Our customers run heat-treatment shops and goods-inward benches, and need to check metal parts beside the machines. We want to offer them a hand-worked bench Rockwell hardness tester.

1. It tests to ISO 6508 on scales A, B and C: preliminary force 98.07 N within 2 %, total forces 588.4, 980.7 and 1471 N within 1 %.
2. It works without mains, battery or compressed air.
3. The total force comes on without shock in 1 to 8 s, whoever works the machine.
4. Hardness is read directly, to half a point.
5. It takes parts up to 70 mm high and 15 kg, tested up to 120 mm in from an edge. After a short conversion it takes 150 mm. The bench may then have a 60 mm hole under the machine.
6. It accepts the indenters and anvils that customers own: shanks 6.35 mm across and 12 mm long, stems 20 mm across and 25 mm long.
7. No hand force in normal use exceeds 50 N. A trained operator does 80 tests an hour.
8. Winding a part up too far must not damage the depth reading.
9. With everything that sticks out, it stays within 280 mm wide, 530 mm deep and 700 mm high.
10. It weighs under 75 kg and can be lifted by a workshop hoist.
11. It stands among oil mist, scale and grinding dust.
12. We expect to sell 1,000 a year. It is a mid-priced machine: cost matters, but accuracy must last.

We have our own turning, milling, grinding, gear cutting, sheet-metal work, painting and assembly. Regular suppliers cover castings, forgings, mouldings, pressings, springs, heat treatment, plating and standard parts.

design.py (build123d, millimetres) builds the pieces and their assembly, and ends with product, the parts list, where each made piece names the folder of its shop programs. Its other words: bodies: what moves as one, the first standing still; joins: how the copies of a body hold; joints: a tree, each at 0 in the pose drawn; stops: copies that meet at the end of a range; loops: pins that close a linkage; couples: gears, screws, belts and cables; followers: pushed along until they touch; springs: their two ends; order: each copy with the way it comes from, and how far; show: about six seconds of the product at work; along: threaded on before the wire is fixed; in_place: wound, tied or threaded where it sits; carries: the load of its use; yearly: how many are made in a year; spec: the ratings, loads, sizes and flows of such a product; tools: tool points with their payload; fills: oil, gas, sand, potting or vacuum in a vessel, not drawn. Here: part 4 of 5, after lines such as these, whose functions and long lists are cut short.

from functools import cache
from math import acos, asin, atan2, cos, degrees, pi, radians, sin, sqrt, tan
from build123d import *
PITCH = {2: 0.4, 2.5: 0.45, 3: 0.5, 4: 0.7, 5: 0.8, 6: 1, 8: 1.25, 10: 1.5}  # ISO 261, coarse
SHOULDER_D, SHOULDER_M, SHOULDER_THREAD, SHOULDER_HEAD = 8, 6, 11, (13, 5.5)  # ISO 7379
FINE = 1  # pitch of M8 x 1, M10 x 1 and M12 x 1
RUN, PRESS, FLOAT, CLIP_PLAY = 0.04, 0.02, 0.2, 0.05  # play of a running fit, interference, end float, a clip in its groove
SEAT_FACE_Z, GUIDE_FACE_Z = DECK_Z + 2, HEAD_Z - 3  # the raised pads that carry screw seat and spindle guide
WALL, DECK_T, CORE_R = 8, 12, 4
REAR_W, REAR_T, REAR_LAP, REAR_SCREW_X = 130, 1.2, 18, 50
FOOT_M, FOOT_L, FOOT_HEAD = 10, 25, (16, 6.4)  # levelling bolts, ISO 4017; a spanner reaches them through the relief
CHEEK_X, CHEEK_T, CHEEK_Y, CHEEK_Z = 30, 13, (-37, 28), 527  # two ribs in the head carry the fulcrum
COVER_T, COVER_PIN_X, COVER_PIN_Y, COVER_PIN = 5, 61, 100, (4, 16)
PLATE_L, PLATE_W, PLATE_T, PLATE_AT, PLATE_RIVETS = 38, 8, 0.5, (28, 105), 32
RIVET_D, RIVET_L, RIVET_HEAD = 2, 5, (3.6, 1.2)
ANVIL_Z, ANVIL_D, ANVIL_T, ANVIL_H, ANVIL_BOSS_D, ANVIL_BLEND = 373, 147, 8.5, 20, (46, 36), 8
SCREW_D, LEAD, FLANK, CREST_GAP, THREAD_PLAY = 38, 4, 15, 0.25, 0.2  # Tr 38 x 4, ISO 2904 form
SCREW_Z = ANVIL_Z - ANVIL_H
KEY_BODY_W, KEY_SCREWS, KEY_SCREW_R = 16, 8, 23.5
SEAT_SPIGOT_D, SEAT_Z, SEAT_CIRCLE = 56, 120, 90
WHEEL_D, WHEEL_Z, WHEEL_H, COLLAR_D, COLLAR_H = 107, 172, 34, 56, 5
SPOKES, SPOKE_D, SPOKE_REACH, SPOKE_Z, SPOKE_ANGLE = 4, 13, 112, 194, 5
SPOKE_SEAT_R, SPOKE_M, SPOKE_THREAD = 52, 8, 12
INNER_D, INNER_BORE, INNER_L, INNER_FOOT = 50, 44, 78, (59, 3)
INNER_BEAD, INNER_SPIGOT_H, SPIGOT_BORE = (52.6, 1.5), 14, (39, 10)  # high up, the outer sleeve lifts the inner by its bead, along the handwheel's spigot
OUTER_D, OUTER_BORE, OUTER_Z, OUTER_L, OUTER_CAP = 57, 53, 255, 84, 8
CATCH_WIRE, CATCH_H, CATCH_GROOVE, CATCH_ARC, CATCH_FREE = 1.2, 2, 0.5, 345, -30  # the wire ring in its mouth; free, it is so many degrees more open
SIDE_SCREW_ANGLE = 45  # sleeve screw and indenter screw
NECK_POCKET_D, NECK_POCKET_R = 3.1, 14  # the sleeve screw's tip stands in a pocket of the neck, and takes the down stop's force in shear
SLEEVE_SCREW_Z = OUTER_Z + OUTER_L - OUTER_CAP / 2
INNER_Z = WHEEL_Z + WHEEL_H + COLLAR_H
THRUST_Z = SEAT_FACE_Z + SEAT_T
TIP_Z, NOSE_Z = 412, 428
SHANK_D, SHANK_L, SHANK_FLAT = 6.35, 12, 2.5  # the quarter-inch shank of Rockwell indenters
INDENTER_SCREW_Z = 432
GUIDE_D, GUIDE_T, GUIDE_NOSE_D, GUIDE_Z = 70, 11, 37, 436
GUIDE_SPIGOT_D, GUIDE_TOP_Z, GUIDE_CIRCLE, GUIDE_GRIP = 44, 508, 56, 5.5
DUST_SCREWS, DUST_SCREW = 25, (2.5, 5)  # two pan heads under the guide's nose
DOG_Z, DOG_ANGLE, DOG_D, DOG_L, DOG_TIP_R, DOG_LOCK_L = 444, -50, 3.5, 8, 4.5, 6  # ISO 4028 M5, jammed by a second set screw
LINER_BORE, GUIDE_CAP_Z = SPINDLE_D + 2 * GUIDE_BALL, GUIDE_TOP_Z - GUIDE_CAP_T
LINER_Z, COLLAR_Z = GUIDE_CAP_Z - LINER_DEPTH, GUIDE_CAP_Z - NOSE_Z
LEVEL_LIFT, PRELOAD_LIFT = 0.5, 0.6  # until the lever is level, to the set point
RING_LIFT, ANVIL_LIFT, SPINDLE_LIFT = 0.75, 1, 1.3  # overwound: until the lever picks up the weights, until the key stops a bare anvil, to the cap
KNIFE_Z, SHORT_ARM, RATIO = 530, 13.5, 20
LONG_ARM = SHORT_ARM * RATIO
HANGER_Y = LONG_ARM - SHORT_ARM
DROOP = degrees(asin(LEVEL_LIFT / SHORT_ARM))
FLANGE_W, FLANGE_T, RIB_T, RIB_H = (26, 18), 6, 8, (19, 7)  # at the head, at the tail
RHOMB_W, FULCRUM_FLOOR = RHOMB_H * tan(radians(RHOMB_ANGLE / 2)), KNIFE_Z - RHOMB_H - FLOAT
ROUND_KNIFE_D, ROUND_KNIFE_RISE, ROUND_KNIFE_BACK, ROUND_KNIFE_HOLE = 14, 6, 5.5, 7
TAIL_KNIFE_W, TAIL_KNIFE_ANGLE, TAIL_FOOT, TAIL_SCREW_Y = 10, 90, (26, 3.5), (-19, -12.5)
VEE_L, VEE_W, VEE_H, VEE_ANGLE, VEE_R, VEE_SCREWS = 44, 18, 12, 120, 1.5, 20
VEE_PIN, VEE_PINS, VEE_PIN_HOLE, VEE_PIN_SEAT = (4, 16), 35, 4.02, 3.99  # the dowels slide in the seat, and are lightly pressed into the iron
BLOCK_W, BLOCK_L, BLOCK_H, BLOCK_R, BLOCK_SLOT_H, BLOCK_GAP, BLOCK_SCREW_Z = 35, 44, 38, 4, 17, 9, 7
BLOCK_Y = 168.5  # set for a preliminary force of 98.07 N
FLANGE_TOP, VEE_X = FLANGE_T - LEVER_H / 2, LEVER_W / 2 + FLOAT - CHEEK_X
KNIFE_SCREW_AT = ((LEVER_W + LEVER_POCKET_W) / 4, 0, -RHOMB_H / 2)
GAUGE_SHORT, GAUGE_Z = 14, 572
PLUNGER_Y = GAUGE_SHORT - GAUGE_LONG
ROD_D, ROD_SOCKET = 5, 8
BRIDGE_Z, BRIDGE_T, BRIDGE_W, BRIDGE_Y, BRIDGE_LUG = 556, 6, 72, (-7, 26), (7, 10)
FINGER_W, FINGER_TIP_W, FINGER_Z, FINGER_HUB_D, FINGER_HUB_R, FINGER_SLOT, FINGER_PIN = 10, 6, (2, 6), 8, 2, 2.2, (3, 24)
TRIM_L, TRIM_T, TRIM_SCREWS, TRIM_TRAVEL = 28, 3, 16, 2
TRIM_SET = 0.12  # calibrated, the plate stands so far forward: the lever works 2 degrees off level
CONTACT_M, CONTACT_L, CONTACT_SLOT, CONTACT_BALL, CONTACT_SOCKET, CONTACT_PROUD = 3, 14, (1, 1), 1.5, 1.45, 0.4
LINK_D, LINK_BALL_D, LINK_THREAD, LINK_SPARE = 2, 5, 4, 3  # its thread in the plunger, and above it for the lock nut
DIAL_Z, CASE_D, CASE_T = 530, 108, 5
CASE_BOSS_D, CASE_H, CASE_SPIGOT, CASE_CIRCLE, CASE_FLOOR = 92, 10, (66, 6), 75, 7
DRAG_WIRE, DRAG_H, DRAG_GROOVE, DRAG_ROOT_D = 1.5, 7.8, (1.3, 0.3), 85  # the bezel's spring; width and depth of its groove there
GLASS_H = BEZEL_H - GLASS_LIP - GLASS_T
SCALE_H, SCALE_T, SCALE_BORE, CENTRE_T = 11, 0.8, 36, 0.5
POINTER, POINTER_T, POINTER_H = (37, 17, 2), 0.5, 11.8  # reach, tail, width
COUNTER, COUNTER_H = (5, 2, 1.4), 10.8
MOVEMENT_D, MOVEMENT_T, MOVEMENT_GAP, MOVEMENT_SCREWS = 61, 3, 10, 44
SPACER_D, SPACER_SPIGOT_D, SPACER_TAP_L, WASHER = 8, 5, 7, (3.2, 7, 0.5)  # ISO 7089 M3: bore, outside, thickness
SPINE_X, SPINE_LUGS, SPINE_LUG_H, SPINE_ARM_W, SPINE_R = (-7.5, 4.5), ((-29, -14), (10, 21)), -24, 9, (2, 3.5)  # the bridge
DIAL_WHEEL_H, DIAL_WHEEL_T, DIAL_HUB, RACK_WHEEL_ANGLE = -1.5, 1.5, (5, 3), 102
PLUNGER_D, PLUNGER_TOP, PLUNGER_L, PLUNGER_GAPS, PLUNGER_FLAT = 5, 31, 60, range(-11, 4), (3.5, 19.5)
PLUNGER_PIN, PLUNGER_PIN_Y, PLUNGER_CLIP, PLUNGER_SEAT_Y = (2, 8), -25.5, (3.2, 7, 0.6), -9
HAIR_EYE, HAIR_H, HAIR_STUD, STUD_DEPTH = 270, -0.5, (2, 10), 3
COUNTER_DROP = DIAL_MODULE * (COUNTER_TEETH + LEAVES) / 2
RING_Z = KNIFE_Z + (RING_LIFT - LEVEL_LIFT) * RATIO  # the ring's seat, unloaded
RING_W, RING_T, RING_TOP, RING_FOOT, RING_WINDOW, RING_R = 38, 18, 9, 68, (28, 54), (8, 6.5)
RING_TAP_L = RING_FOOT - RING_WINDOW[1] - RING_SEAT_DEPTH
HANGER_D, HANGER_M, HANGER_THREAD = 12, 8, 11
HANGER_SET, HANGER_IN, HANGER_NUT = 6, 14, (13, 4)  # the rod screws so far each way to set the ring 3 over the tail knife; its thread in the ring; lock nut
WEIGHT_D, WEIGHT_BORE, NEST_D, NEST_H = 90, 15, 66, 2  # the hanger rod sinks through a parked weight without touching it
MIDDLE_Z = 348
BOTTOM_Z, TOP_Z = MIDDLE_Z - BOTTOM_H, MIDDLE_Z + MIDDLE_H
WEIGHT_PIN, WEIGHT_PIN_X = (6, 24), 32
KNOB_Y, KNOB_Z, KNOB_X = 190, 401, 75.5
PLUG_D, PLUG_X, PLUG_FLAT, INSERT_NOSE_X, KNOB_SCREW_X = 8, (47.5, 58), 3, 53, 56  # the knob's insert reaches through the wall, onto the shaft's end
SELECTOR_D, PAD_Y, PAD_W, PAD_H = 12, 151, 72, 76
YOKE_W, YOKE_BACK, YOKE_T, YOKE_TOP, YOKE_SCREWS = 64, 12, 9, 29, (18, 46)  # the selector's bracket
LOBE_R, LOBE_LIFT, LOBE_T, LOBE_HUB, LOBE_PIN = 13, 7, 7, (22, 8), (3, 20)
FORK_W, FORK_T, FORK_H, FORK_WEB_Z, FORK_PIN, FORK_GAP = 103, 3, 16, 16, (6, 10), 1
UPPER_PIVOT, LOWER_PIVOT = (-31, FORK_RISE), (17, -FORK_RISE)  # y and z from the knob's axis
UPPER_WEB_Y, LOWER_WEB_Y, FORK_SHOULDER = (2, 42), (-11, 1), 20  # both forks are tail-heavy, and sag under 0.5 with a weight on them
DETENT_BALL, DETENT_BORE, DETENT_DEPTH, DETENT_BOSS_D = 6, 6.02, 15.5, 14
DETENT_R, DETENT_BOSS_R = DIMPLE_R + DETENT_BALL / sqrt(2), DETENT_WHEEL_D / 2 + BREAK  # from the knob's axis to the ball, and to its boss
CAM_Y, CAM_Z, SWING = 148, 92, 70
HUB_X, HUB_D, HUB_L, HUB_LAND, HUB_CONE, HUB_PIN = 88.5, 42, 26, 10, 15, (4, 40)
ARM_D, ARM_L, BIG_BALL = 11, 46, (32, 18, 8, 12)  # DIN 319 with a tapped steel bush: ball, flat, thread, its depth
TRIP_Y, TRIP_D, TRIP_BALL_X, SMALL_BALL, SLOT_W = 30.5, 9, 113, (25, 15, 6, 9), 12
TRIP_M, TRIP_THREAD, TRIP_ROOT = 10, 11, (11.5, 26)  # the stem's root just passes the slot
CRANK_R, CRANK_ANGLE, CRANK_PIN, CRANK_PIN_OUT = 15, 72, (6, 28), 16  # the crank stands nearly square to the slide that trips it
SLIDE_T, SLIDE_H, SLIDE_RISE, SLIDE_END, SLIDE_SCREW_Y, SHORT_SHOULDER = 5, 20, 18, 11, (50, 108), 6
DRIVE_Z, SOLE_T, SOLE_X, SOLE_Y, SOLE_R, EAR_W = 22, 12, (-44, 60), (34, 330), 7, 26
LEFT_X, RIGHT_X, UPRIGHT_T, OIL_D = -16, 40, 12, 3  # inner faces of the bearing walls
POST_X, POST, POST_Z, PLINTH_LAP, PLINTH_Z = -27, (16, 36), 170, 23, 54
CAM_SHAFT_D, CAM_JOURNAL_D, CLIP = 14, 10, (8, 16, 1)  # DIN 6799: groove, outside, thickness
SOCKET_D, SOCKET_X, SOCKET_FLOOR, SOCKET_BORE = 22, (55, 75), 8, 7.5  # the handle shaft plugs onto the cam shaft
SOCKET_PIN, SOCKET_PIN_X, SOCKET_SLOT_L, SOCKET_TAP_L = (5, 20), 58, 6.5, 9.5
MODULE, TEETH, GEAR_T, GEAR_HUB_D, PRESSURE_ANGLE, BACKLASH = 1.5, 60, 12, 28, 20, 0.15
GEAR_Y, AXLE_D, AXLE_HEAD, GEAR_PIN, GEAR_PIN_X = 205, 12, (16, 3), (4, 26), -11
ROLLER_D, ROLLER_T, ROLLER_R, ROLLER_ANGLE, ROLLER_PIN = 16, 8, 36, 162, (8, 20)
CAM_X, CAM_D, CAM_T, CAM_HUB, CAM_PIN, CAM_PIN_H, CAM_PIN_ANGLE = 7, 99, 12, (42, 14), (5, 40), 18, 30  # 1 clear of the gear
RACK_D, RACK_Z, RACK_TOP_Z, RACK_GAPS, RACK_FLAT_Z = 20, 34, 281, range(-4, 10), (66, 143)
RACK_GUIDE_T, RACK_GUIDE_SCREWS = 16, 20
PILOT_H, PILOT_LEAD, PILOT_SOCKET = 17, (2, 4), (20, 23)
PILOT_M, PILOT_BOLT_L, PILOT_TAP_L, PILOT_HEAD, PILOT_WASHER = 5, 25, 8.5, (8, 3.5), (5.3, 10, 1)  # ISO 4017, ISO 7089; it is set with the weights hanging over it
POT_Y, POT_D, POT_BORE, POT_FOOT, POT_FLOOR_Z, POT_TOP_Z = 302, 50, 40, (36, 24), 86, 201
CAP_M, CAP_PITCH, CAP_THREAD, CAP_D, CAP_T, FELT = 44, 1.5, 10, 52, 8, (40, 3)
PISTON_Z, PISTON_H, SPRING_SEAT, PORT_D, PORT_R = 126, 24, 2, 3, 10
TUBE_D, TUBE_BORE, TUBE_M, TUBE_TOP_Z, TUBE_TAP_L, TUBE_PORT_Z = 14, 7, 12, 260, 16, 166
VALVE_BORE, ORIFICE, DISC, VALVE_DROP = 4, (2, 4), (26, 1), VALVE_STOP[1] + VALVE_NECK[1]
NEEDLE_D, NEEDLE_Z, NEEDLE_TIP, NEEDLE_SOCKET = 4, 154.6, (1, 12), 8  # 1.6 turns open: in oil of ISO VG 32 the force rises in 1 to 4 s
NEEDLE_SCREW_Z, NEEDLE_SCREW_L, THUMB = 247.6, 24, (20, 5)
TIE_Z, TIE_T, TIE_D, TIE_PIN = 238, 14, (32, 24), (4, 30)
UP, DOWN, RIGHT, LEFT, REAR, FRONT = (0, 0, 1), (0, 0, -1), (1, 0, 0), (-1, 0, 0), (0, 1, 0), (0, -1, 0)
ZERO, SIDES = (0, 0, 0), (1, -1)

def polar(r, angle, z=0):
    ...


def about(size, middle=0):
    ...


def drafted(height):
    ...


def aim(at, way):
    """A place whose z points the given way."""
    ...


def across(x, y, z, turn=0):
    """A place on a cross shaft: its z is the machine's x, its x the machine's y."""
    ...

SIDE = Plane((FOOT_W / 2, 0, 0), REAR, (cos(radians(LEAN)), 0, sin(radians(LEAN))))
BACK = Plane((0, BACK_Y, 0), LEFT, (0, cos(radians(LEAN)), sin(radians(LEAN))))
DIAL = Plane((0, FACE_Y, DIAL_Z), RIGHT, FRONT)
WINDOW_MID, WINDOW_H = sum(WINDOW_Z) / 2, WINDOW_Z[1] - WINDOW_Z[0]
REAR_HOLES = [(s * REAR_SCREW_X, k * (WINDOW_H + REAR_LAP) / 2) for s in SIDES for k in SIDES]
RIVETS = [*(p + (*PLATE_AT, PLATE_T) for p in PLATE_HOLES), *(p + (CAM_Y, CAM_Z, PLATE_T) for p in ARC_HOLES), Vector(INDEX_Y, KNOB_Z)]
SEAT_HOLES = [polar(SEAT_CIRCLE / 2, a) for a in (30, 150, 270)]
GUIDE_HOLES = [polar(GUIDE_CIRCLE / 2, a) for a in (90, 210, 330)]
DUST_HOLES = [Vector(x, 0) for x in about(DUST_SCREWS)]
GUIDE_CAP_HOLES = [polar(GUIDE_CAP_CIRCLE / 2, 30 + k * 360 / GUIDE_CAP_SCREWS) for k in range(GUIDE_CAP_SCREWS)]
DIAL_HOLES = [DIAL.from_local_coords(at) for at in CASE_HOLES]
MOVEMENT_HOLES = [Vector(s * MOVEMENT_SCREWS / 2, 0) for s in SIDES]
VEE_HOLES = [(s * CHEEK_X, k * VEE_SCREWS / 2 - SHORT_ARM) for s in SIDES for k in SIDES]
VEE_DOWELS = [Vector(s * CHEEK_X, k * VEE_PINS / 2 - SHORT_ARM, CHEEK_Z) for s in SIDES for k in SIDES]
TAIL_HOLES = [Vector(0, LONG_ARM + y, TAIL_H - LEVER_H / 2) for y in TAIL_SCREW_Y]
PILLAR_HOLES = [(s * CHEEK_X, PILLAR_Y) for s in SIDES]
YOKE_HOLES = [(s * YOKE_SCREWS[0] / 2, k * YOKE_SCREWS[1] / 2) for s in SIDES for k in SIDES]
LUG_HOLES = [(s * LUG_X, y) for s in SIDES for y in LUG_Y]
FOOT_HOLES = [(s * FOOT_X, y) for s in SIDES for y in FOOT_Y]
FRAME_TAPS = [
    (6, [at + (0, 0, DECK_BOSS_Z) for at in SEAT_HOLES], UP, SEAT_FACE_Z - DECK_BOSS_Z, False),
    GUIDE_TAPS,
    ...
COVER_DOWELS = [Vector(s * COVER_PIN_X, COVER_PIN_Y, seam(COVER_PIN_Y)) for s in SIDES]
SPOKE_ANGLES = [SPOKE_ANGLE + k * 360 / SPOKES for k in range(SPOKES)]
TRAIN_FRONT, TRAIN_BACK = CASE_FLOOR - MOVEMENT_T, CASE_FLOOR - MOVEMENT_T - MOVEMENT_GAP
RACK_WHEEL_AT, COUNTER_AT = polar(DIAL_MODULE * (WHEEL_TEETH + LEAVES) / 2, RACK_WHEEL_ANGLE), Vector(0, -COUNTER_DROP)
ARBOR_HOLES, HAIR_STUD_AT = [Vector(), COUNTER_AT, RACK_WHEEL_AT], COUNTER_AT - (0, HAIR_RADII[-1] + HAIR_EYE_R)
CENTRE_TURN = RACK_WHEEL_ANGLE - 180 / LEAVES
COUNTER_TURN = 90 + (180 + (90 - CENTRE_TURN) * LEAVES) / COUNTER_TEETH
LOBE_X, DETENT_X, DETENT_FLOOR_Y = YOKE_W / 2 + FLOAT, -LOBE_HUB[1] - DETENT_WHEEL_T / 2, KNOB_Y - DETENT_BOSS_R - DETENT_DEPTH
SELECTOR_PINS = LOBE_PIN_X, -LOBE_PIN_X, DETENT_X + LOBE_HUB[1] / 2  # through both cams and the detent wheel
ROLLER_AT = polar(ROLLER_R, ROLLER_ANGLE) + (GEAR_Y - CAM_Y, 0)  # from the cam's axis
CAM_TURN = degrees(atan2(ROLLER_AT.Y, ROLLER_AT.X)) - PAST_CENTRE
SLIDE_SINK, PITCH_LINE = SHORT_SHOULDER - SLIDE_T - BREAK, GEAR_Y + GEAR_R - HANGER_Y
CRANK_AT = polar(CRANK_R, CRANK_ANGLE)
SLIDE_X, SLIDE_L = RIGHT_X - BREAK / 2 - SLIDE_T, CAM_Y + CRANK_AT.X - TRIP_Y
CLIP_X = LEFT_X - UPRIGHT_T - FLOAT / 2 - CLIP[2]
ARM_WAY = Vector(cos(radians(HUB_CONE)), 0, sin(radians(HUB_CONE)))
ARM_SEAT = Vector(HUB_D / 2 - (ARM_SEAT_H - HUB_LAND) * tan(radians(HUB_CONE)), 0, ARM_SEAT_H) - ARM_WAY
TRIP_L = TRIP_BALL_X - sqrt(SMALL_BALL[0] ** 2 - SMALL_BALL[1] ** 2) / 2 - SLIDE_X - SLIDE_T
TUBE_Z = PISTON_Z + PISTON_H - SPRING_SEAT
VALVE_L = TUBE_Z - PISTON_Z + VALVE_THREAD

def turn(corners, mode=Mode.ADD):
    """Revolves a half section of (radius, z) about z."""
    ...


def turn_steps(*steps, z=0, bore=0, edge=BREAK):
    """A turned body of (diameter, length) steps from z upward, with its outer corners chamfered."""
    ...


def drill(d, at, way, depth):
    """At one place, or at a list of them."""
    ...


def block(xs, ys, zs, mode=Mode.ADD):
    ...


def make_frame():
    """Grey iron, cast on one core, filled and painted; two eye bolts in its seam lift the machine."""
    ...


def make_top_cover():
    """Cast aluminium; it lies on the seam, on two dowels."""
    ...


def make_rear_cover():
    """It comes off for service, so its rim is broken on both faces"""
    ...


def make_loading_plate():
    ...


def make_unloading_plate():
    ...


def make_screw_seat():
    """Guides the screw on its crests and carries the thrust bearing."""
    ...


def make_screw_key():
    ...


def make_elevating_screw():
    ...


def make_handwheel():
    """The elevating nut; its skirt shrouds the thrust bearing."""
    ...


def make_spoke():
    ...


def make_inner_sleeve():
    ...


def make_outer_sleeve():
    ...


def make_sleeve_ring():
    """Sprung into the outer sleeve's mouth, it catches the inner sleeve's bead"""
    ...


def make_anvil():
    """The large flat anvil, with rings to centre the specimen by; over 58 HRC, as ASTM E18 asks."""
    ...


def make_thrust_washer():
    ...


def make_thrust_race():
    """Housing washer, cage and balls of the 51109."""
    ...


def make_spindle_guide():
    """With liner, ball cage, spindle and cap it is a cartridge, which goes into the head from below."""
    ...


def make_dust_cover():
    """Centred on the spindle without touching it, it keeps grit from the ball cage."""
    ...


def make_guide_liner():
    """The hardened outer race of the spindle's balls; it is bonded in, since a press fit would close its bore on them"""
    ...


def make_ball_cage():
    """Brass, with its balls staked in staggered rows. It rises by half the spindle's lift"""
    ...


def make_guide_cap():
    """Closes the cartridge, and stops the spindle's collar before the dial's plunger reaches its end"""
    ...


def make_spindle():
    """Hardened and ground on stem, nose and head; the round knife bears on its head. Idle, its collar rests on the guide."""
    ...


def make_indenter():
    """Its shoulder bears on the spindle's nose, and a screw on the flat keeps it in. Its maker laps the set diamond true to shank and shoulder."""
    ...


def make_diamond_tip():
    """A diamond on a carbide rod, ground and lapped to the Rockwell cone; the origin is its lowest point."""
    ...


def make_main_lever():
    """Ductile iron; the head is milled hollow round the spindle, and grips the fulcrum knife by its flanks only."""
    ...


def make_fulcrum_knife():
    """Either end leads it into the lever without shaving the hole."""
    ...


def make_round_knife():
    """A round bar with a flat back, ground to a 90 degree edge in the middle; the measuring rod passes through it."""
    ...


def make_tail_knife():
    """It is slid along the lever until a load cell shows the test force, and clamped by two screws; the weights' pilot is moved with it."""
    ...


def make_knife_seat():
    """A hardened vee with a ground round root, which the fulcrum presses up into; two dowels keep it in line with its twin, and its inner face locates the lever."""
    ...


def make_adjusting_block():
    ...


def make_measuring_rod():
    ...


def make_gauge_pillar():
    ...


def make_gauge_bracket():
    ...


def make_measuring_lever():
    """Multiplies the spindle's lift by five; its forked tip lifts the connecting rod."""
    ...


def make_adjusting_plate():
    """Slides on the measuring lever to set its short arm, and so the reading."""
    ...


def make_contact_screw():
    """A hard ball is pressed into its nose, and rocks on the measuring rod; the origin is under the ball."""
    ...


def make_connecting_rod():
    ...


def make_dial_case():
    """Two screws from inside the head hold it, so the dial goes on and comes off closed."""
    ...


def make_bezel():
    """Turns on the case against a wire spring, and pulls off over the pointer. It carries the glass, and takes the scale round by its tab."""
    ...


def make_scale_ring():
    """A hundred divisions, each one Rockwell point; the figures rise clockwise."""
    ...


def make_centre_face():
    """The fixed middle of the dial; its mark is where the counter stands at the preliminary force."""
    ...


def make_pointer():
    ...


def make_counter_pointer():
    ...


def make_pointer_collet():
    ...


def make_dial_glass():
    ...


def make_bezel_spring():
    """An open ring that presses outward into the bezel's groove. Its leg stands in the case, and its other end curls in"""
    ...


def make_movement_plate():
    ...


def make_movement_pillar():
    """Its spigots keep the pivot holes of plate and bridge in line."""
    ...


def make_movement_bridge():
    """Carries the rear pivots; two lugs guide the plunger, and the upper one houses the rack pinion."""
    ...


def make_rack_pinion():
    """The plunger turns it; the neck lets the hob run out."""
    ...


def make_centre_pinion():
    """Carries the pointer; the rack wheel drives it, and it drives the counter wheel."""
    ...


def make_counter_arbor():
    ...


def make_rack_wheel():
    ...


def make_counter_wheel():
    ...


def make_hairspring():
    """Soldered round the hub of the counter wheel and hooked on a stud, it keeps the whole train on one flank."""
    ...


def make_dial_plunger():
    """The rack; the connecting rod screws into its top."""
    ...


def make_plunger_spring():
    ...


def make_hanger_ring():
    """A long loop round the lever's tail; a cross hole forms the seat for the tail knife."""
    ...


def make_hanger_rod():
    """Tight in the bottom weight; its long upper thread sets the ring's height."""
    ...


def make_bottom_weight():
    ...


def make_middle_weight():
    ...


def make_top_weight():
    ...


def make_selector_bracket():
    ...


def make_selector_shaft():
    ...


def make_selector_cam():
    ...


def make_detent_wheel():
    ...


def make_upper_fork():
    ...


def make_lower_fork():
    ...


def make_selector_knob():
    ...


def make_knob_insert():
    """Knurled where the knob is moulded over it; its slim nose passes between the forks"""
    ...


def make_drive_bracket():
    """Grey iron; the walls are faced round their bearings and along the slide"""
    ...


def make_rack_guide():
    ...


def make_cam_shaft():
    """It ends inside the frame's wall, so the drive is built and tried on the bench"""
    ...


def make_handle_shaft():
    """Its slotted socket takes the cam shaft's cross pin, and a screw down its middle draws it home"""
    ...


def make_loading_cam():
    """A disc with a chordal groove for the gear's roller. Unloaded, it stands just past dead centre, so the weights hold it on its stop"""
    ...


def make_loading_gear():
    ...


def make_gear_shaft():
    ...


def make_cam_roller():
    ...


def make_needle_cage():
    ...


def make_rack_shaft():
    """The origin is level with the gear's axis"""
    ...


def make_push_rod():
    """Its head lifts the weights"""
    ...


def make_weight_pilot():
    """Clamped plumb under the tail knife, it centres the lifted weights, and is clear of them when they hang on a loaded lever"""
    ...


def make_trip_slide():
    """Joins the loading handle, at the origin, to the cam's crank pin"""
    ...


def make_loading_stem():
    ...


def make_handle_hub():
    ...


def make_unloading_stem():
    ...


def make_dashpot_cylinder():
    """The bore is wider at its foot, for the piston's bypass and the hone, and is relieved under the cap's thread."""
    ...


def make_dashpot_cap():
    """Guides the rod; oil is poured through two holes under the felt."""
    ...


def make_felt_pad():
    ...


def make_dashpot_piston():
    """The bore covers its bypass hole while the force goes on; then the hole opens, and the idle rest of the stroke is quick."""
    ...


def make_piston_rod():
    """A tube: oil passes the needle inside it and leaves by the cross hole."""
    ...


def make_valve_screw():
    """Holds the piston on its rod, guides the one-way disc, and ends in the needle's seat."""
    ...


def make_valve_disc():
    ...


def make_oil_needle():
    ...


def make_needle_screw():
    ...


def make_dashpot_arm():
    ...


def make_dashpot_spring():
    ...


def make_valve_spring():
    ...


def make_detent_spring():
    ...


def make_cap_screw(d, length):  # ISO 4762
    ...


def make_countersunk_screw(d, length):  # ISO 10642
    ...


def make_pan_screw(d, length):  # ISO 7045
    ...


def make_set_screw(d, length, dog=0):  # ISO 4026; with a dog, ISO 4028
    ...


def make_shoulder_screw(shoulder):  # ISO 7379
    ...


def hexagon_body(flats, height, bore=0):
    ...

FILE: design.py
@cache
def make_hexagon_bolt(d, length, head):  # ISO 4017
    with BuildPart() as bolt:
        hexagon_body(*head)
        turn([(0, -length), (0.4 * d, -length), (d / 2, 0.1 * d - length), (d / 2, 0), (0, 0)])
    return bolt.part


@cache
def make_nut(d, flats, height):  # ISO 4032, ISO 4035
    with BuildPart() as nut:
        hexagon_body(flats, height, d)
    return nut.part


@cache
def make_pin(d, length):  # ISO 2338
    with BuildPart() as pin:
        turn_steps((d, length), edge=d / 10)
    return pin.part


@cache
def make_spring_pin(d, length):  # ISO 8752, as it sits in its hole
    with BuildPart() as pin:
        turn_steps((d, length), bore=0.6 * d, edge=d / 12)
        block((0, d), about(d / 10), (0, length), Mode.SUBTRACT)
    return pin.part


def make_washer(bore, outside, thickness):  # ISO 7089
    with BuildPart() as washer:
        turn_steps((outside, thickness), bore=bore, edge=0)
    return washer.part


def make_clip(groove, outside, thickness):  # DIN 6799
    with BuildPart() as clip:
        turn_steps((outside, thickness), bore=groove, edge=0)
        block((0, outside), about(0.85 * groove), (0, thickness), Mode.SUBTRACT)
    return clip.part


@cache
def make_ball(d):  # ISO 3290
    with BuildPart() as ball:
        Sphere(d / 2)
    return ball.part


def make_ball_knob(d, flat, m, depth):  # DIN 319
    with BuildPart() as knob:
        with Locations((0, 0, sqrt(d**2 - flat**2) / 2)):
            Sphere(d / 2)
        split(bisect_by=Plane.XY)
        drill(m, (0, 0, 0), UP, depth)
    return knob.part


def make_drive_rivet():  # ISO 8746
    with BuildPart() as rivet:
        turn([(0, -RIVET_L), (RIVET_D / 2, -RIVET_L, 0.3), (RIVET_D / 2, 0), (RIVET_HEAD[0] / 2, 0), (RIVET_HEAD[0] / 2, RIVET_HEAD[1], 1.1), (0, RIVET_HEAD[1])])
    return rivet.part


# ================================================================ assembly
LEVER = Pos(0, -SHORT_ARM, KNIFE_Z) * Rot(-DROOP, 0, 0)
HUB = across(HUB_X, CAM_Y, CAM_Z, 90 - SWING / 2)
REAR_COVER = BACK.location * Pos(0, WINDOW_MID)
CAM_PIN_WAY = Plane.YZ.from_local_coords(polar(1, CAM_PIN_ANGLE))
TRIM_Z = GAUGE_Z + FINGER_Z[1]
PIVOTS = [Vector(0, KNOB_Y + y, KNOB_Z + z) for y, z in (UPPER_PIVOT, LOWER_PIVOT)]
ROLLER = across(GEAR_T / 2, CAM_Y + ROLLER_AT.X, CAM_Z + ROLLER_AT.Y)
SLEEVE_SCREW_L, INDENTER_SCREW_L, BLOCK_SCREW_L, KNIFE_SCREW_L, KNOB_SCREW_L = 16, 4, 12, 8, 6


def radial(r, angle, z):
    return aim(polar(r, angle, z), polar(1, angle))


def on_dial(at, height, turn=0):
    return DIAL.location * Pos(Vector(at) + (0, 0, height)) * Rot(0, 0, turn)


def centred(pin, at, way):
    """The place of a cross pin whose middle lies at the given point."""
    return aim(at, way) * Pos(0, 0, -pin[1] / 2)


if __name__ == "__main__":
    spoke, rivet, knife_seat, pillar, selector_cam = make_spoke(), make_drive_rivet(), make_knife_seat(), make_gauge_pillar(), make_selector_cam()
    assembly = Compound(children=[
        # frame and covers
        Location() * make_frame(),  # Frame-1
        *[aim((x, y, FOOT_HEAD[1]), DOWN) * make_hexagon_bolt(FOOT_M, FOOT_L, FOOT_HEAD) for x, y in FOOT_HOLES],  # Levelling bolt
        Location() * make_top_cover(),  # Top cover-1
        *[centred(COVER_PIN, at, UP) * make_spring_pin(*COVER_PIN) for at in COVER_DOWELS],  # Cover dowel
        REAR_COVER * make_rear_cover(),  # Rear cover-1
        *[REAR_COVER * Pos(x, z, REAR_T) * make_pan_screw(4, 8) for x, z in REAR_HOLES],  # Rear cover screw
        SIDE.location * Pos(*PLATE_AT) * make_loading_plate(),  # Loading plate-1
        SIDE.location * Pos(CAM_Y, CAM_Z) * make_unloading_plate(),  # Unloading plate-1
        *[SIDE.location * Pos(at) * rivet for at in RIVETS],  # Drive rivet
        # elevating unit
        Pos(0, 0, SEAT_FACE_Z) * make_screw_seat(),  # Screw seat-1
        *[Pos(at + (0, 0, THRUST_Z)) * make_countersunk_screw(6, 20) for at in SEAT_HOLES],  # Seat screw
        Pos(0, KEY_SCREW_R, SEAT_Z) * make_screw_key(),  # Screw key-1
        *[aim((x, KEY_SCREW_R, SEAT_Z), DOWN) * make_cap_screw(4, 16) for x in about(KEY_SCREWS)],  # Key screw
        Pos(0, 0, THRUST_Z) * make_thrust_washer(),  # Thrust bearing washer-1
        Pos(0, 0, THRUST_Z) * make_thrust_race(),  # Thrust bearing race-1
        Pos(0, 0, WHEEL_Z) * make_handwheel(),  # Handwheel-1
        *[radial(SPOKE_SEAT_R, a, SPOKE_Z) * spoke for a in SPOKE_ANGLES],  # Spoke
        Pos(0, 0, SCREW_Z) * make_elevating_screw(),  # Elevating screw-1
        Pos(0, 0, INNER_Z) * make_inner_sleeve(),  # Inner sleeve-1
        Pos(0, 0, OUTER_Z) * Rot(0, 0, SIDE_SCREW_ANGLE) * make_outer_sleeve(),  # Outer sleeve-1
        Pos(0, 0, OUTER_Z + CATCH_H) * make_sleeve_ring(),  # Sleeve ring-1
        radial(NECK_POCKET_R + SLEEVE_SCREW_L, SIDE_SCREW_ANGLE, SLEEVE_SCREW_Z) * make_cap_screw(3, SLEEVE_SCREW_L),  # Sleeve screw-1
        Pos(0, 0, SCREW_Z) * make_anvil(),  # Anvil-1
        # spindle
        Pos(0, 0, GUIDE_FACE_Z) * make_spindle_guide(),  # Spindle guide-1
        *[aim(at + (0, 0, GUIDE_FACE_Z - GUIDE_GRIP), DOWN) * make_cap_screw(5, 16) for at in GUIDE_HOLES],  # Guide screw
        Pos(0, 0, LINER_Z) * make_guide_liner(),  # Guide liner-1
        Pos(0, 0, LINER_Z) * make_ball_cage(),  # Ball cage-1
        Pos(0, 0, GUIDE_CAP_Z) * make_guide_cap(),  # Guide cap-1
        *[Pos(at + (0, 0, GUIDE_TOP_Z)) * make_countersunk_screw(3, 12) for at in GUIDE_CAP_HOLES],  # Guide cap screw
        Pos(0, 0, GUIDE_Z) * make_dust_cover(),  # Dust cover-1

        *[aim(at + (0, 0, GUIDE_Z), DOWN) * make_pan_screw(*DUST_SCREW) for at in DUST_HOLES],  # Dust cover screw
        radial(DOG_TIP_R + DOG_L, DOG_ANGLE, DOG_Z) * make_set_screw(5, DOG_L, DOG_D),  # Dog screw-1
        radial(DOG_TIP_R + DOG_L + DOG_LOCK_L, DOG_ANGLE, DOG_Z) * make_set_screw(5, DOG_LOCK_L),  # Dog lock screw-1
        Pos(0, 0, NOSE_Z) * make_spindle(),  # Spindle-1
        Pos(0, 0, NOSE_Z) * Rot(180, 0, -SIDE_SCREW_ANGLE) * make_indenter(),  # Indenter-1
        Pos(0, 0, TIP_Z) * make_diamond_tip(),  # Diamond tip-1
        radial(SHANK_FLAT + INDENTER_SCREW_L, SIDE_SCREW_ANGLE, INDENTER_SCREW_Z) * make_cap_screw(2.5, INDENTER_SCREW_L),  # Indenter screw-1
        Pos(0, 0, KNIFE_Z - LEVEL_LIFT - ROD_SOCKET) * make_measuring_rod(),  # Measuring rod-1
        # main lever
        LEVER * make_main_lever(),  # Main lever-1
        LEVER * make_fulcrum_knife(),  # Fulcrum knife-1
        LEVER * aim(KNIFE_SCREW_AT, FRONT) * Pos(0, 0, RHOMB_W / 2 + KNIFE_SCREW_L) * make_set_screw(3, KNIFE_SCREW_L),  # Knife screw-1
        LEVER * across(0, SHORT_ARM, ROUND_KNIFE_RISE) * make_round_knife(),  # Round knife-1
        LEVER * Pos(0, LONG_ARM, 0) * make_tail_knife(),  # Tail knife-1
        *[LEVER * Pos(at + (0, 0, TAIL_FOOT[1])) * make_cap_screw(3, 8) for at in TAIL_HOLES],  # Tail knife screw
        LEVER * Pos(0, BLOCK_Y, FLANGE_TOP) * make_adjusting_block(),  # Adjusting block-1
        *[LEVER * aim((s * (RIB_T / 2 - drafted(BLOCK_SCREW_Z) + BLOCK_SCREW_L), BLOCK_Y, FLANGE_TOP + BLOCK_SCREW_Z), (s, 0, 0)) * make_set_screw(5, BLOCK_SCREW_L) for s in SIDES],  # Block screw
        *[Pos(s * CHEEK_X, -SHORT_ARM, CHEEK_Z) * Rot(0, 0, 90 - s * 90) * knife_seat for s in SIDES],  # Knife seat
        *[Pos(x, y, CHEEK_Z + VEE_H) * make_cap_screw(5, 20) for x, y in VEE_HOLES],  # Knife seat screw
        *[centred(VEE_PIN, at, UP) * make_pin(*VEE_PIN) for at in VEE_DOWELS],  # Knife seat dowel
        # depth gauge
        *[Pos(x, y, CHEEK_Z) * pillar for x, y in PILLAR_HOLES],  # Gauge pillar
        Pos(0, 0, BRIDGE_Z) * make_gauge_bracket(),  # Gauge bracket-1
        *[Pos(x, y, BRIDGE_Z + BRIDGE_T) * make_cap_screw(5, 45) for x, y in PILLAR_HOLES],  # Pillar screw
        centred(FINGER_PIN, (0, GAUGE_SHORT, GAUGE_Z), RIGHT) * make_pin(*FINGER_PIN),  # Gauge pivot-1
        Pos(0, GAUGE_SHORT, GAUGE_Z) * make_measuring_lever(),  # Measuring lever-1
        Pos(0, -TRIM_SET, TRIM_Z) * make_adjusting_plate(),  # Adjusting plate-1
        *[Pos(0, y, TRIM_Z + TRIM_T) * make_cap_screw(3, 6) for y in about(TRIM_SCREWS)],  # Plate screw
        Pos(0, -TRIM_SET, GAUGE_Z) * make_contact_screw(),  # Contact screw-1
        Pos(0, -TRIM_SET, GAUGE_Z + CONTACT_BALL / 2) * make_ball(CONTACT_BALL),  # Contact ball-1
        Pos(0, -TRIM_SET, TRIM_Z + TRIM_T) * make_nut(3, 5.5, 2.4),  # Contact nut-1
        Pos(0, PLUNGER_Y, DIAL_Z + PLUNGER_TOP) * make_connecting_rod(),  # Connecting rod-1
        Pos(0, PLUNGER_Y, DIAL_Z + PLUNGER_TOP) * make_nut(LINK_D, 4, 1.6),  # Rod nut-1
        # dial
        DIAL.location * make_dial_case(),  # Dial case-1
        *[aim(at + (0, WALL, 0), REAR) * make_cap_screw(4, 16) for at in DIAL_HOLES],  # Case screw
        DIAL.location * Pos(0, 0, CASE_H) * make_centre_face(),  # Centre face-1
        DIAL.location * Pos(0, 0, POINTER_H) * make_pointer(),  # Pointer-1
        DIAL.location * Pos(0, -COUNTER_DROP, COUNTER_H) * Rot(0, 0, 180) * make_counter_pointer(),  # Counter pointer-1
        *[DIAL.location * Pos(0, y, h) * make_pointer_collet() for y, h in ((0, POINTER_H), (-COUNTER_DROP, COUNTER_H))],  # Pointer collet
        DIAL.location * Pos(0, 0, DRAG_H) * make_bezel_spring(),  # Bezel spring-1
        DIAL.location * make_bezel(),  # Bezel-1
        DIAL.location * Pos(0, 0, SCALE_H - SCALE_T) * make_scale_ring(),  # Scale ring-1
        DIAL.location * Pos(0, 0, GLASS_H) * make_dial_glass(),  # Dial glass-1
        # dial movement
        on_dial(ZERO, TRAIN_FRONT) * make_movement_plate(),  # Movement plate-1
        *[on_dial(at, TRAIN_BACK) * make_movement_pillar() for at in MOVEMENT_HOLES],  # Movement pillar
        *[on_dial(at, CASE_H) * make_countersunk_screw(3, 8) for at in MOVEMENT_HOLES],  # Movement screw
        DIAL.location * make_movement_bridge(),  # Movement bridge-1
        *[on_dial(at, TRAIN_BACK - MOVEMENT_T - WASHER[2]) * make_washer(*WASHER) for at in MOVEMENT_HOLES],  # Bridge washer
        *[on_dial(at, TRAIN_BACK - MOVEMENT_T - WASHER[2]) * Rot(180, 0, 0) * make_cap_screw(3, 6) for at in MOVEMENT_HOLES],  # Bridge screw
        Pos(0, PLUNGER_Y, DIAL_Z) * make_dial_plunger(),  # Dial plunger-1
        on_dial((0, PLUNGER_PIN_Y), SPINE_LUG_H + 1) * make_pin(*PLUNGER_PIN),  # Plunger pin-1
        Pos(0, PLUNGER_Y, DIAL_Z + PLUNGER_SEAT_Y - PLUNGER_CLIP[2]) * make_clip(*PLUNGER_CLIP),  # Plunger clip-1
        Pos(0, PLUNGER_Y, DIAL_Z + PLUNGER_SEAT_Y) * make_plunger_spring(),  # Plunger spring-1
        on_dial(RACK_WHEEL_AT, 0) * make_rack_pinion(),  # Rack pinion-1
        on_dial(RACK_WHEEL_AT, DIAL_WHEEL_H, RACK_WHEEL_ANGLE) * make_rack_wheel(),  # Rack wheel-1
        on_dial(ZERO, 0, CENTRE_TURN) * make_centre_pinion(),  # Centre pinion-1
        on_dial(COUNTER_AT, 0) * make_counter_arbor(),  # Counter arbor-1
        on_dial(COUNTER_AT, DIAL_WHEEL_H, COUNTER_TURN) * make_counter_wheel(),  # Counter wheel-1
        on_dial(COUNTER_AT, HAIR_H) * make_hairspring(),  # Hairspring-1
        on_dial(HAIR_STUD_AT, TRAIN_BACK - STUD_DEPTH) * make_pin(*HAIR_STUD),  # Hairspring stud-1
        # hanger and weights
        Pos(0, HANGER_Y, RING_Z) * make_hanger_ring(),  # Hanger ring-1
        Pos(0, HANGER_Y, MIDDLE_Z + NEST_H) * make_hanger_rod(),  # Hanger rod-1
        aim((0, HANGER_Y, RING_Z - RING_FOOT), DOWN) * make_nut(HANGER_M, *HANGER_NUT),  # Hanger nut-1
        Pos(0, HANGER_Y, BOTTOM_Z) * make_bottom_weight(),  # Bottom weight-1
        Pos(0, HANGER_Y, MIDDLE_Z) * make_middle_weight(),  # Middle weight-1
        Pos(0, HANGER_Y, TOP_Z) * make_top_weight(),  # Top weight-1
        *[aim((s * WEIGHT_PIN_X, HANGER_Y, at.Z + FORK_GAP), (s, 0, 0)) * make_pin(*WEIGHT_PIN) for at in PIVOTS for s in SIDES],  # Weight pin
        # force selector
        Pos(0, KNOB_Y, KNOB_Z) * make_selector_bracket(),  # Selector bracket-1
        *[aim((x, PAD_Y + YOKE_BACK, KNOB_Z + z), REAR) * make_cap_screw(6, 20) for x, z in YOKE_HOLES],  # Selector screw
        Pos(PIVOTS[0]) * make_upper_fork(),  # Upper fork-1
        Pos(PIVOTS[1]) * make_lower_fork(),  # Lower fork-1
        *[aim(at + (s * YOKE_W / 2, 0, 0), (s, 0, 0)) * make_shoulder_screw(FORK_SHOULDER) for at in PIVOTS for s in SIDES],  # Fork pivot
        *[aim((s * FORK_W / 2, KNOB_Y, at.Z), (-s, 0, 0)) * make_pin(*FORK_PIN) for s, at in zip(SIDES, PIVOTS)],  # Fork pin
        across(0, KNOB_Y, KNOB_Z) * make_selector_shaft(),  # Selector shaft-1
        *[across(s * LOBE_X, KNOB_Y, KNOB_Z) * Rot(90 - s * 90, 0, 0) * selector_cam for s in SIDES],  # Selector cam
        across(DETENT_X, KNOB_Y, KNOB_Z) * make_detent_wheel(),  # Detent wheel-1
        *[centred(LOBE_PIN, (x, KNOB_Y, KNOB_Z), REAR) * make_spring_pin(*LOBE_PIN) for x in SELECTOR_PINS],  # Selector cam pin
        across(KNOB_X, KNOB_Y, KNOB_Z) * make_selector_knob(),  # Selector knob-1
        across(KNOB_X, KNOB_Y, KNOB_Z) * make_knob_insert(),  # Knob insert-1
        aim((KNOB_SCREW_X, KNOB_Y + PLUG_FLAT + KNOB_SCREW_L, KNOB_Z), REAR) * make_set_screw(4, KNOB_SCREW_L),  # Knob screw-1
        Pos(0, KNOB_Y - DETENT_R, KNOB_Z) * make_ball(DETENT_BALL),  # Detent ball-1
        aim((0, DETENT_FLOOR_Y, KNOB_Z), REAR) * make_detent_spring(),  # Detent spring-1
        # loading drive
        Pos(0, CAM_Y, DRIVE_Z) * make_drive_bracket(),  # Drive bracket-1
        *[aim((x, y, DRIVE_Z), DOWN) * make_cap_screw(8, 30) for x, y in LUG_HOLES],  # Bracket screw
        Pos(0, HANGER_Y, POST_Z) * make_rack_guide(),  # Rack guide-1
        *[Pos(POST_X, y, POST_Z + RACK_GUIDE_T) * make_cap_screw(6, 25) for y in about(RACK_GUIDE_SCREWS, HANGER_Y)],  # Rack guide screw
        across(0, CAM_Y, CAM_Z) * make_cam_shaft(),  # Cam shaft-1
        across(CLIP_X, CAM_Y, CAM_Z, 90) * make_clip(*CLIP),  # Shaft clip-1
        across(CAM_X, CAM_Y, CAM_Z, CAM_TURN) * make_loading_cam(),  # Loading cam-1
        centred(CAM_PIN, (CAM_X + CAM_PIN_H, CAM_Y, CAM_Z), CAM_PIN_WAY) * make_spring_pin(*CAM_PIN),  # Cam pin-1
        across(CAM_X + CAM_T + CAM_HUB[1] + CRANK_PIN_OUT - CRANK_PIN[1], CAM_Y + CRANK_AT.X, CAM_Z + CRANK_AT.Y) * make_pin(*CRANK_PIN),  # Crank pin-1
        centred(SOCKET_PIN, (SOCKET_PIN_X, CAM_Y, CAM_Z), UP) * make_pin(*SOCKET_PIN),  # Socket pin-1
        across(0, CAM_Y, CAM_Z) * make_handle_shaft(),  # Handle shaft-1
        across(SOCKET_X[1] + SOCKET_FLOOR, CAM_Y, CAM_Z) * make_cap_screw(4, 16),  # Handle shaft screw-1
        HUB * make_handle_hub(),  # Handle hub-1
        HUB * centred(HUB_PIN, (0, 0, HUB_LAND / 2), RIGHT) * make_spring_pin(*HUB_PIN),  # Hub pin-1
        HUB * aim(ARM_SEAT, ARM_WAY) * make_unloading_stem(),  # Unloading stem-1
        HUB * aim(ARM_SEAT + ARM_WAY * ARM_L, ARM_WAY) * make_ball_knob(*BIG_BALL),  # Unloading ball-1
        across(SLIDE_X, TRIP_Y, CAM_Z) * make_trip_slide(),  # Trip slide-1
        *[aim((RIGHT_X + SLIDE_SINK, y, CAM_Z + SLIDE_RISE), LEFT) * make_shoulder_screw(SHORT_SHOULDER) for y in SLIDE_SCREW_Y],  # Slide screw
        across(SLIDE_X + SLIDE_T, TRIP_Y, CAM_Z) * make_loading_stem(),  # Loading stem-1
        aim((SLIDE_X, TRIP_Y, CAM_Z), LEFT) * make_nut(TRIP_M, 16, 5),  # Stem nut-1
        across(SLIDE_X + SLIDE_T + TRIP_L, TRIP_Y, CAM_Z) * make_ball_knob(*SMALL_BALL),  # Loading ball-1
        across(0, GEAR_Y, CAM_Z) * make_gear_shaft(),  # Gear shaft-1
        centred(GEAR_PIN, (GEAR_PIN_X, GEAR_Y, CAM_Z), UP) * make_spring_pin(*GEAR_PIN),  # Gear pin-1
        across(0, GEAR_Y, CAM_Z) * make_loading_gear(),  # Loading gear-1
        ROLLER * Pos(0, 0, FLOAT / 2) * make_cam_roller(),  # Cam roller-1
        ROLLER * Pos(0, 0, FLOAT) * make_needle_cage(),  # Needle cage-1
        ROLLER * Pos(0, 0, -GEAR_T) * make_pin(*ROLLER_PIN),  # Roller pin-1
        Pos(0, HANGER_Y, CAM_Z) * make_rack_shaft(),  # Rack shaft-1
        Pos(0, HANGER_Y, BOTTOM_Z) * make_push_rod(),  # Push rod-1
        Pos(0, HANGER_Y, RACK_TOP_Z) * make_nut(10, 16, 5),  # Push rod nut-1
        Pos(0, HANGER_Y, BOTTOM_Z) * make_weight_pilot(),  # Weight pilot-1
        Pos(0, HANGER_Y, BOTTOM_Z + PILOT_H) * make_washer(*PILOT_WASHER),  # Pilot washer-1
        Pos(0, HANGER_Y, BOTTOM_Z + PILOT_H + PILOT_WASHER[2]) * make_hexagon_bolt(PILOT_M, PILOT_BOLT_L, PILOT_HEAD),  # Pilot bolt-1
        # dashpot
        Pos(0, POT_Y, PLINTH_Z) * make_dashpot_cylinder(),  # Dashpot cylinder-1
        aim((0, POT_Y, DRIVE_Z + SOLE_T), DOWN) * make_cap_screw(10, 35),  # Dashpot screw-1
        Pos(0, POT_Y, POT_TOP_Z) * make_dashpot_cap(),  # Dashpot cap-1
        Pos(0, POT_Y, POT_TOP_Z + CAP_T - FELT[1]) * make_felt_pad(),  # Felt pad-1
        Pos(0, POT_Y, TUBE_Z) * make_dashpot_spring(),  # Dashpot spring-1
        Pos(0, POT_Y, PISTON_Z) * make_dashpot_piston(),  # Dashpot piston-1
        Pos(0, POT_Y, TUBE_Z) * make_piston_rod(),  # Piston rod-1
        Pos(0, POT_Y, PISTON_Z) * make_valve_screw(),  # Valve screw-1
        Pos(0, POT_Y, PISTON_Z - DISC[1]) * make_valve_disc(),  # Valve disc-1
        Pos(0, POT_Y, PISTON_Z - VALVE_DROP) * make_valve_spring(),  # Valve spring-1
        Pos(0, POT_Y, NEEDLE_Z) * make_oil_needle(),  # Oil needle-1
        Pos(0, POT_Y, NEEDLE_SCREW_Z) * make_needle_screw(),  # Needle screw-1
        Pos(0, POT_Y, TUBE_TOP_Z) * make_nut(8, 13, 4),  # Needle nut-1
        Pos(0, HANGER_Y, TIE_Z) * make_dashpot_arm(),  # Dashpot arm-1
        centred(TIE_PIN, (0, HANGER_Y, TIE_Z + TIE_T / 2), RIGHT) * make_spring_pin(*TIE_PIN),  # Arm pin-1
        Pos(0, POT_Y, TIE_Z + TIE_T) * make_nut(12, 18, 6),  # Piston rod nut-1
    ])


# ================================================================ product
def copies(name, count):
    return [f"{name}-{k + 1}" for k in range(count)]


def thread(male, d, at, way, length, pitch=None):
    return {"male": male, "d": d, "pitch": pitch or PITCH[d], "from": list(at), "to": list(Vector(at) + Vector(way) * length)}


def male(*sizes):
    return thread(True, *sizes)


def female(*sizes):
    return thread(False, *sizes)


def made(name, material, finish, *threads, **more):
    return {name: {"folder": name.lower().replace(" ", "_"), "material": material, "finish": finish, **more} | ({"threads": list(threads)} if threads else {})}


def bought(name, what, finish="blackened steel", **more):
    return {name: {"bought": what, "finish": finish, **more}}


def dowel(name, pin):
    return bought(name, "ISO2338 {}x{}".format(*pin), BRIGHT)


def hard_dowel(name, pin):
    return bought(name, "hardened dowel pin ISO 8734 {} x {}".format(*pin), BRIGHT, material="bearing steel 100Cr6")


def spring_pin(name, pin):
    return bought(name, "spring pin ISO 8752 {} x {}".format(*pin), material="spring steel")


def put(names, way, travel, **more):
    return {"put": [names] if isinstance(names, str) else names, "from": list(way), "travel": travel, **more}


def along(names, *moves, **more):
    return {"put": [names] if isinstance(names, str) else names, "path": list(moves), **more}


def group(name, first, *steps):
    return {"group": name, "steps": [{"put": [first]}, *steps]}


def joint(name, kind, moves, at, axis, span=None, on="frame", **more):
    return {"name": name, "type": kind, "on": on, "moves": moves, "at": list(at), "axis": list(axis), **more} | ({"range": span} if span else {})


WHITE, BLACK, BRIGHT, PHENOLIC = "#ecedeb paint", "blackened steel", "steel", "black plastic"
IRON, C45, FREE, TOOL, SHEET = "cast iron", "steel C45", "free-cutting steel 11SMnPb30", "tool steel O1", "aluminium 5052-H32"
STAINLESS, THRUST = "stainless steel 303", "thrust ball bearing 51109"
INDENTER = "Rockwell diamond indenter, shank 6.35, certified to ISO 6508-2"
SHOULDER = {"material": "alloy steel 42CrMo4", "threads": [male(SHOULDER_M, (0, 0, 0), DOWN, SHOULDER_THREAD)]}
TEST_FORCE, SPECIMEN_KG = 1471, 20
GROOVE_WAY = (0, -sin(radians(CAM_TURN)), cos(radians(CAM_TURN)))
PER_MM = 360 / LEAD
NEEDLE_TURN = 360 / FINE * (NEEDLE_Z + NEEDLE_TIP[1] * (ORIFICE[0] - NEEDLE_TIP[0]) / (NEEDLE_D - NEEDLE_TIP[0]) - PISTON_Z - VALVE_L)
LEVER_SWING = DROOP + degrees(asin((SPINDLE_LIFT - LEVEL_LIFT) / SHORT_ARM))
SLEEVE_DROP = INNER_Z + INNER_L - INNER_BEAD[1] - OUTER_Z - CATCH_H - CATCH_WIRE / 2
CONTACT = (TIP_Z - ANVIL_Z + THREAD_PLAY / 2) * PER_MM
SET_POINT = CONTACT + PRELOAD_LIFT * PER_MM

product = {
    "name": "Bench Rockwell hardness tester",
    "yearly": 1000,
    "pieces": {
        **made("Frame", IRON, WHITE, *(female(d, at, way, depth) for d, places, way, depth, _ in FRAME_TAPS for at in places)),
        **made("Top cover", "aluminium A356", WHITE),
        **made("Rear cover", "steel DC01", WHITE),
        **made("Loading plate", SHEET, "black paint"),
        **made("Unloading plate", SHEET, "black paint"),
        **bought("Levelling bolt", f"ISO4017 M{FOOT_M}x{FOOT_L}", "zinc steel"),
        **spring_pin("Cover dowel", COVER_PIN),
        **bought("Rear cover screw", "ISO7045 M4x8", "zinc steel"),
        **bought("Drive rivet", "round head grooved pin ISO 8746 2 x 5", "zinc steel", material="cold-heading steel C10C"),

        **made("Screw seat", IRON, BLACK),
        **made("Screw key", C45, BRIGHT),
        **made("Elevating screw", C45, BRIGHT),
        **made("Handwheel", IRON, BLACK, *(female(SPOKE_M, polar(SPOKE_SEAT_R, a, SPOKE_Z - WHEEL_Z), polar(-1, a), SPOKE_THREAD + 2) for a in SPOKE_ANGLES)),
        **made("Spoke", FREE, "chrome", male(SPOKE_M, ZERO, DOWN, SPOKE_THREAD)),
        **made("Inner sleeve", "mild steel S235", BLACK),
        **made("Outer sleeve", FREE, BLACK),
        **made("Sleeve ring", "spring steel", BRIGHT, flexible=True),
        **made("Anvil", "bearing steel 100Cr6", "#7d8283 steel"),
        **bought("Thrust bearing washer", THRUST, BRIGHT, material="bearing steel 100Cr6"),
        **bought("Thrust bearing race", THRUST, BRIGHT, material="bearing steel 100Cr6"),
        **bought("Seat screw", "ISO10642 M6x20"),
        **bought("Key screw", "ISO4762 M4x16"),
        **bought("Sleeve screw", "ISO4762 M3x16"),

        **made("Spindle guide", C45, BLACK),
        **made("Guide liner", "bearing steel 100Cr6", BRIGHT),
        **made("Guide cap", C45, BLACK),
        **made("Dust cover", "steel DC01", BLACK),
        **made("Spindle", "bearing steel 100Cr6", BRIGHT),
        **made("Measuring rod", "bearing steel 100Cr6", BRIGHT),
        **bought("Indenter", INDENTER, BRIGHT, material="alloy steel 42CrMo4"),
        **bought("Diamond tip", INDENTER, BRIGHT, material="tungsten carbide"),
        **bought("Indenter screw", "ISO4762 M2.5x4"),
        **bought("Guide screw", "ISO4762 M5x16"),
        **bought("Ball cage", "ball cage for stroke bearings 12 x 18 x 50", "brass", material="brass C360"),
        **bought("Guide cap screw", "ISO10642 M3x12"),
        **bought("Dust cover screw", "ISO7045 M{}x{}".format(*DUST_SCREW), "zinc steel"),

        **bought("Dog screw", "dog point set screw ISO 4028 M5 x 8", material="alloy steel 42CrMo4", threads=[male(5, ZERO, DOWN, DOG_L - 2.5)]),
        **bought("Dog lock screw", "ISO4026 M5x6"),

        **made("Main lever", "ductile iron", BLACK),
        **made("Fulcrum knife", TOOL, BRIGHT),
        **made("Round knife", TOOL, BRIGHT),
        **made("Tail knife", TOOL, BRIGHT),
        **made("Knife seat", TOOL, BRIGHT),
        **made("Adjusting block", "mild steel S235", BLACK),
        **bought("Knife screw", "ISO4026 M3x8"),
        **bought("Block screw", "ISO4026 M5x12"),
        **bought("Knife seat screw", "ISO4762 M5x20"),
        **hard_dowel("Knife seat dowel", VEE_PIN),
        **bought("Tail knife screw", "ISO4762 M3x8"),

        **made("Gauge pillar", FREE, BLACK),
        **made("Gauge bracket", C45, BLACK),
        **made("Measuring lever", C45, BLACK),
        **made("Adjusting plate", C45, BLACK, female(CONTACT_M, ZERO, UP, TRIM_T)),
        **made("Contact screw", C45, BRIGHT, male(CONTACT_M, (0, 0, CONTACT_L), DOWN, CONTACT_L - CONTACT_M)),
        **made("Connecting rod", "brass C360", "brass", male(LINK_D, (0, 0, LINK_SPARE), DOWN, LINK_SPARE + LINK_THREAD)),
        **bought("Pillar screw", "ISO4762 M5x45"),
        **dowel("Gauge pivot", FINGER_PIN),
        **bought("Plate screw", "ISO4762 M3x6"),
        **bought("Contact ball", f"BALL {CONTACT_BALL}", BRIGHT),
        **bought("Contact nut", "ISO4032 M3"),
        **bought("Rod nut", "ISO4032 M2"),

        **made("Dial case", "brass C360", "chrome"),
        **made("Bezel", "brass C360", "chrome"),
        **made("Scale ring", SHEET, "#dcdcda paint"),
        **made("Centre face", SHEET, "#77797a paint"),
        **made("Pointer", SHEET, "black paint"),
        **made("Counter pointer", SHEET, "black paint"),
        **made("Pointer collet", "brass C360", "brass"),
        **made("Bezel spring", "spring steel", BRIGHT, flexible=True),
        **bought("Dial glass", "flat mineral dial glass 90 x 1.5", "clear", material="glass"),
        **bought("Case screw", "ISO4762 M4x16"),

        **made("Movement plate", "brass C260", "brass"),
        **made("Movement pillar", "brass C360", "brass"),
        **made("Movement bridge", "brass C360", "brass"),
        **made("Dial plunger", STAINLESS, BRIGHT, female(LINK_D, (0, 0, PLUNGER_TOP), DOWN, LINK_THREAD + 2)),
        **made("Plunger spring", "spring steel", BRIGHT),
        **made("Rack pinion", STAINLESS, BRIGHT),
        **made("Centre pinion", STAINLESS, BRIGHT),
        **made("Counter arbor", STAINLESS, BRIGHT),
        **made("Rack wheel", "brass C360", "brass"),
        **made("Counter wheel", "brass C360", "brass"),
        **made("Hairspring", "phosphor bronze", "bronze"),
        **bought("Movement screw", "ISO10642 M3x8"),
        **bought("Bridge screw", "ISO4762 M3x6"),
        **bought("Bridge washer", "ISO7089 M3", "zinc steel"),
        **dowel("Plunger pin", PLUNGER_PIN),
        **bought("Plunger clip", "DIN6799 3.2"),
        **dowel("Hairspring stud", HAIR_STUD),

        **made("Hanger ring", C45, BLACK, female(HANGER_M, (0, 0, -RING_FOOT), UP, RING_TAP_L)),
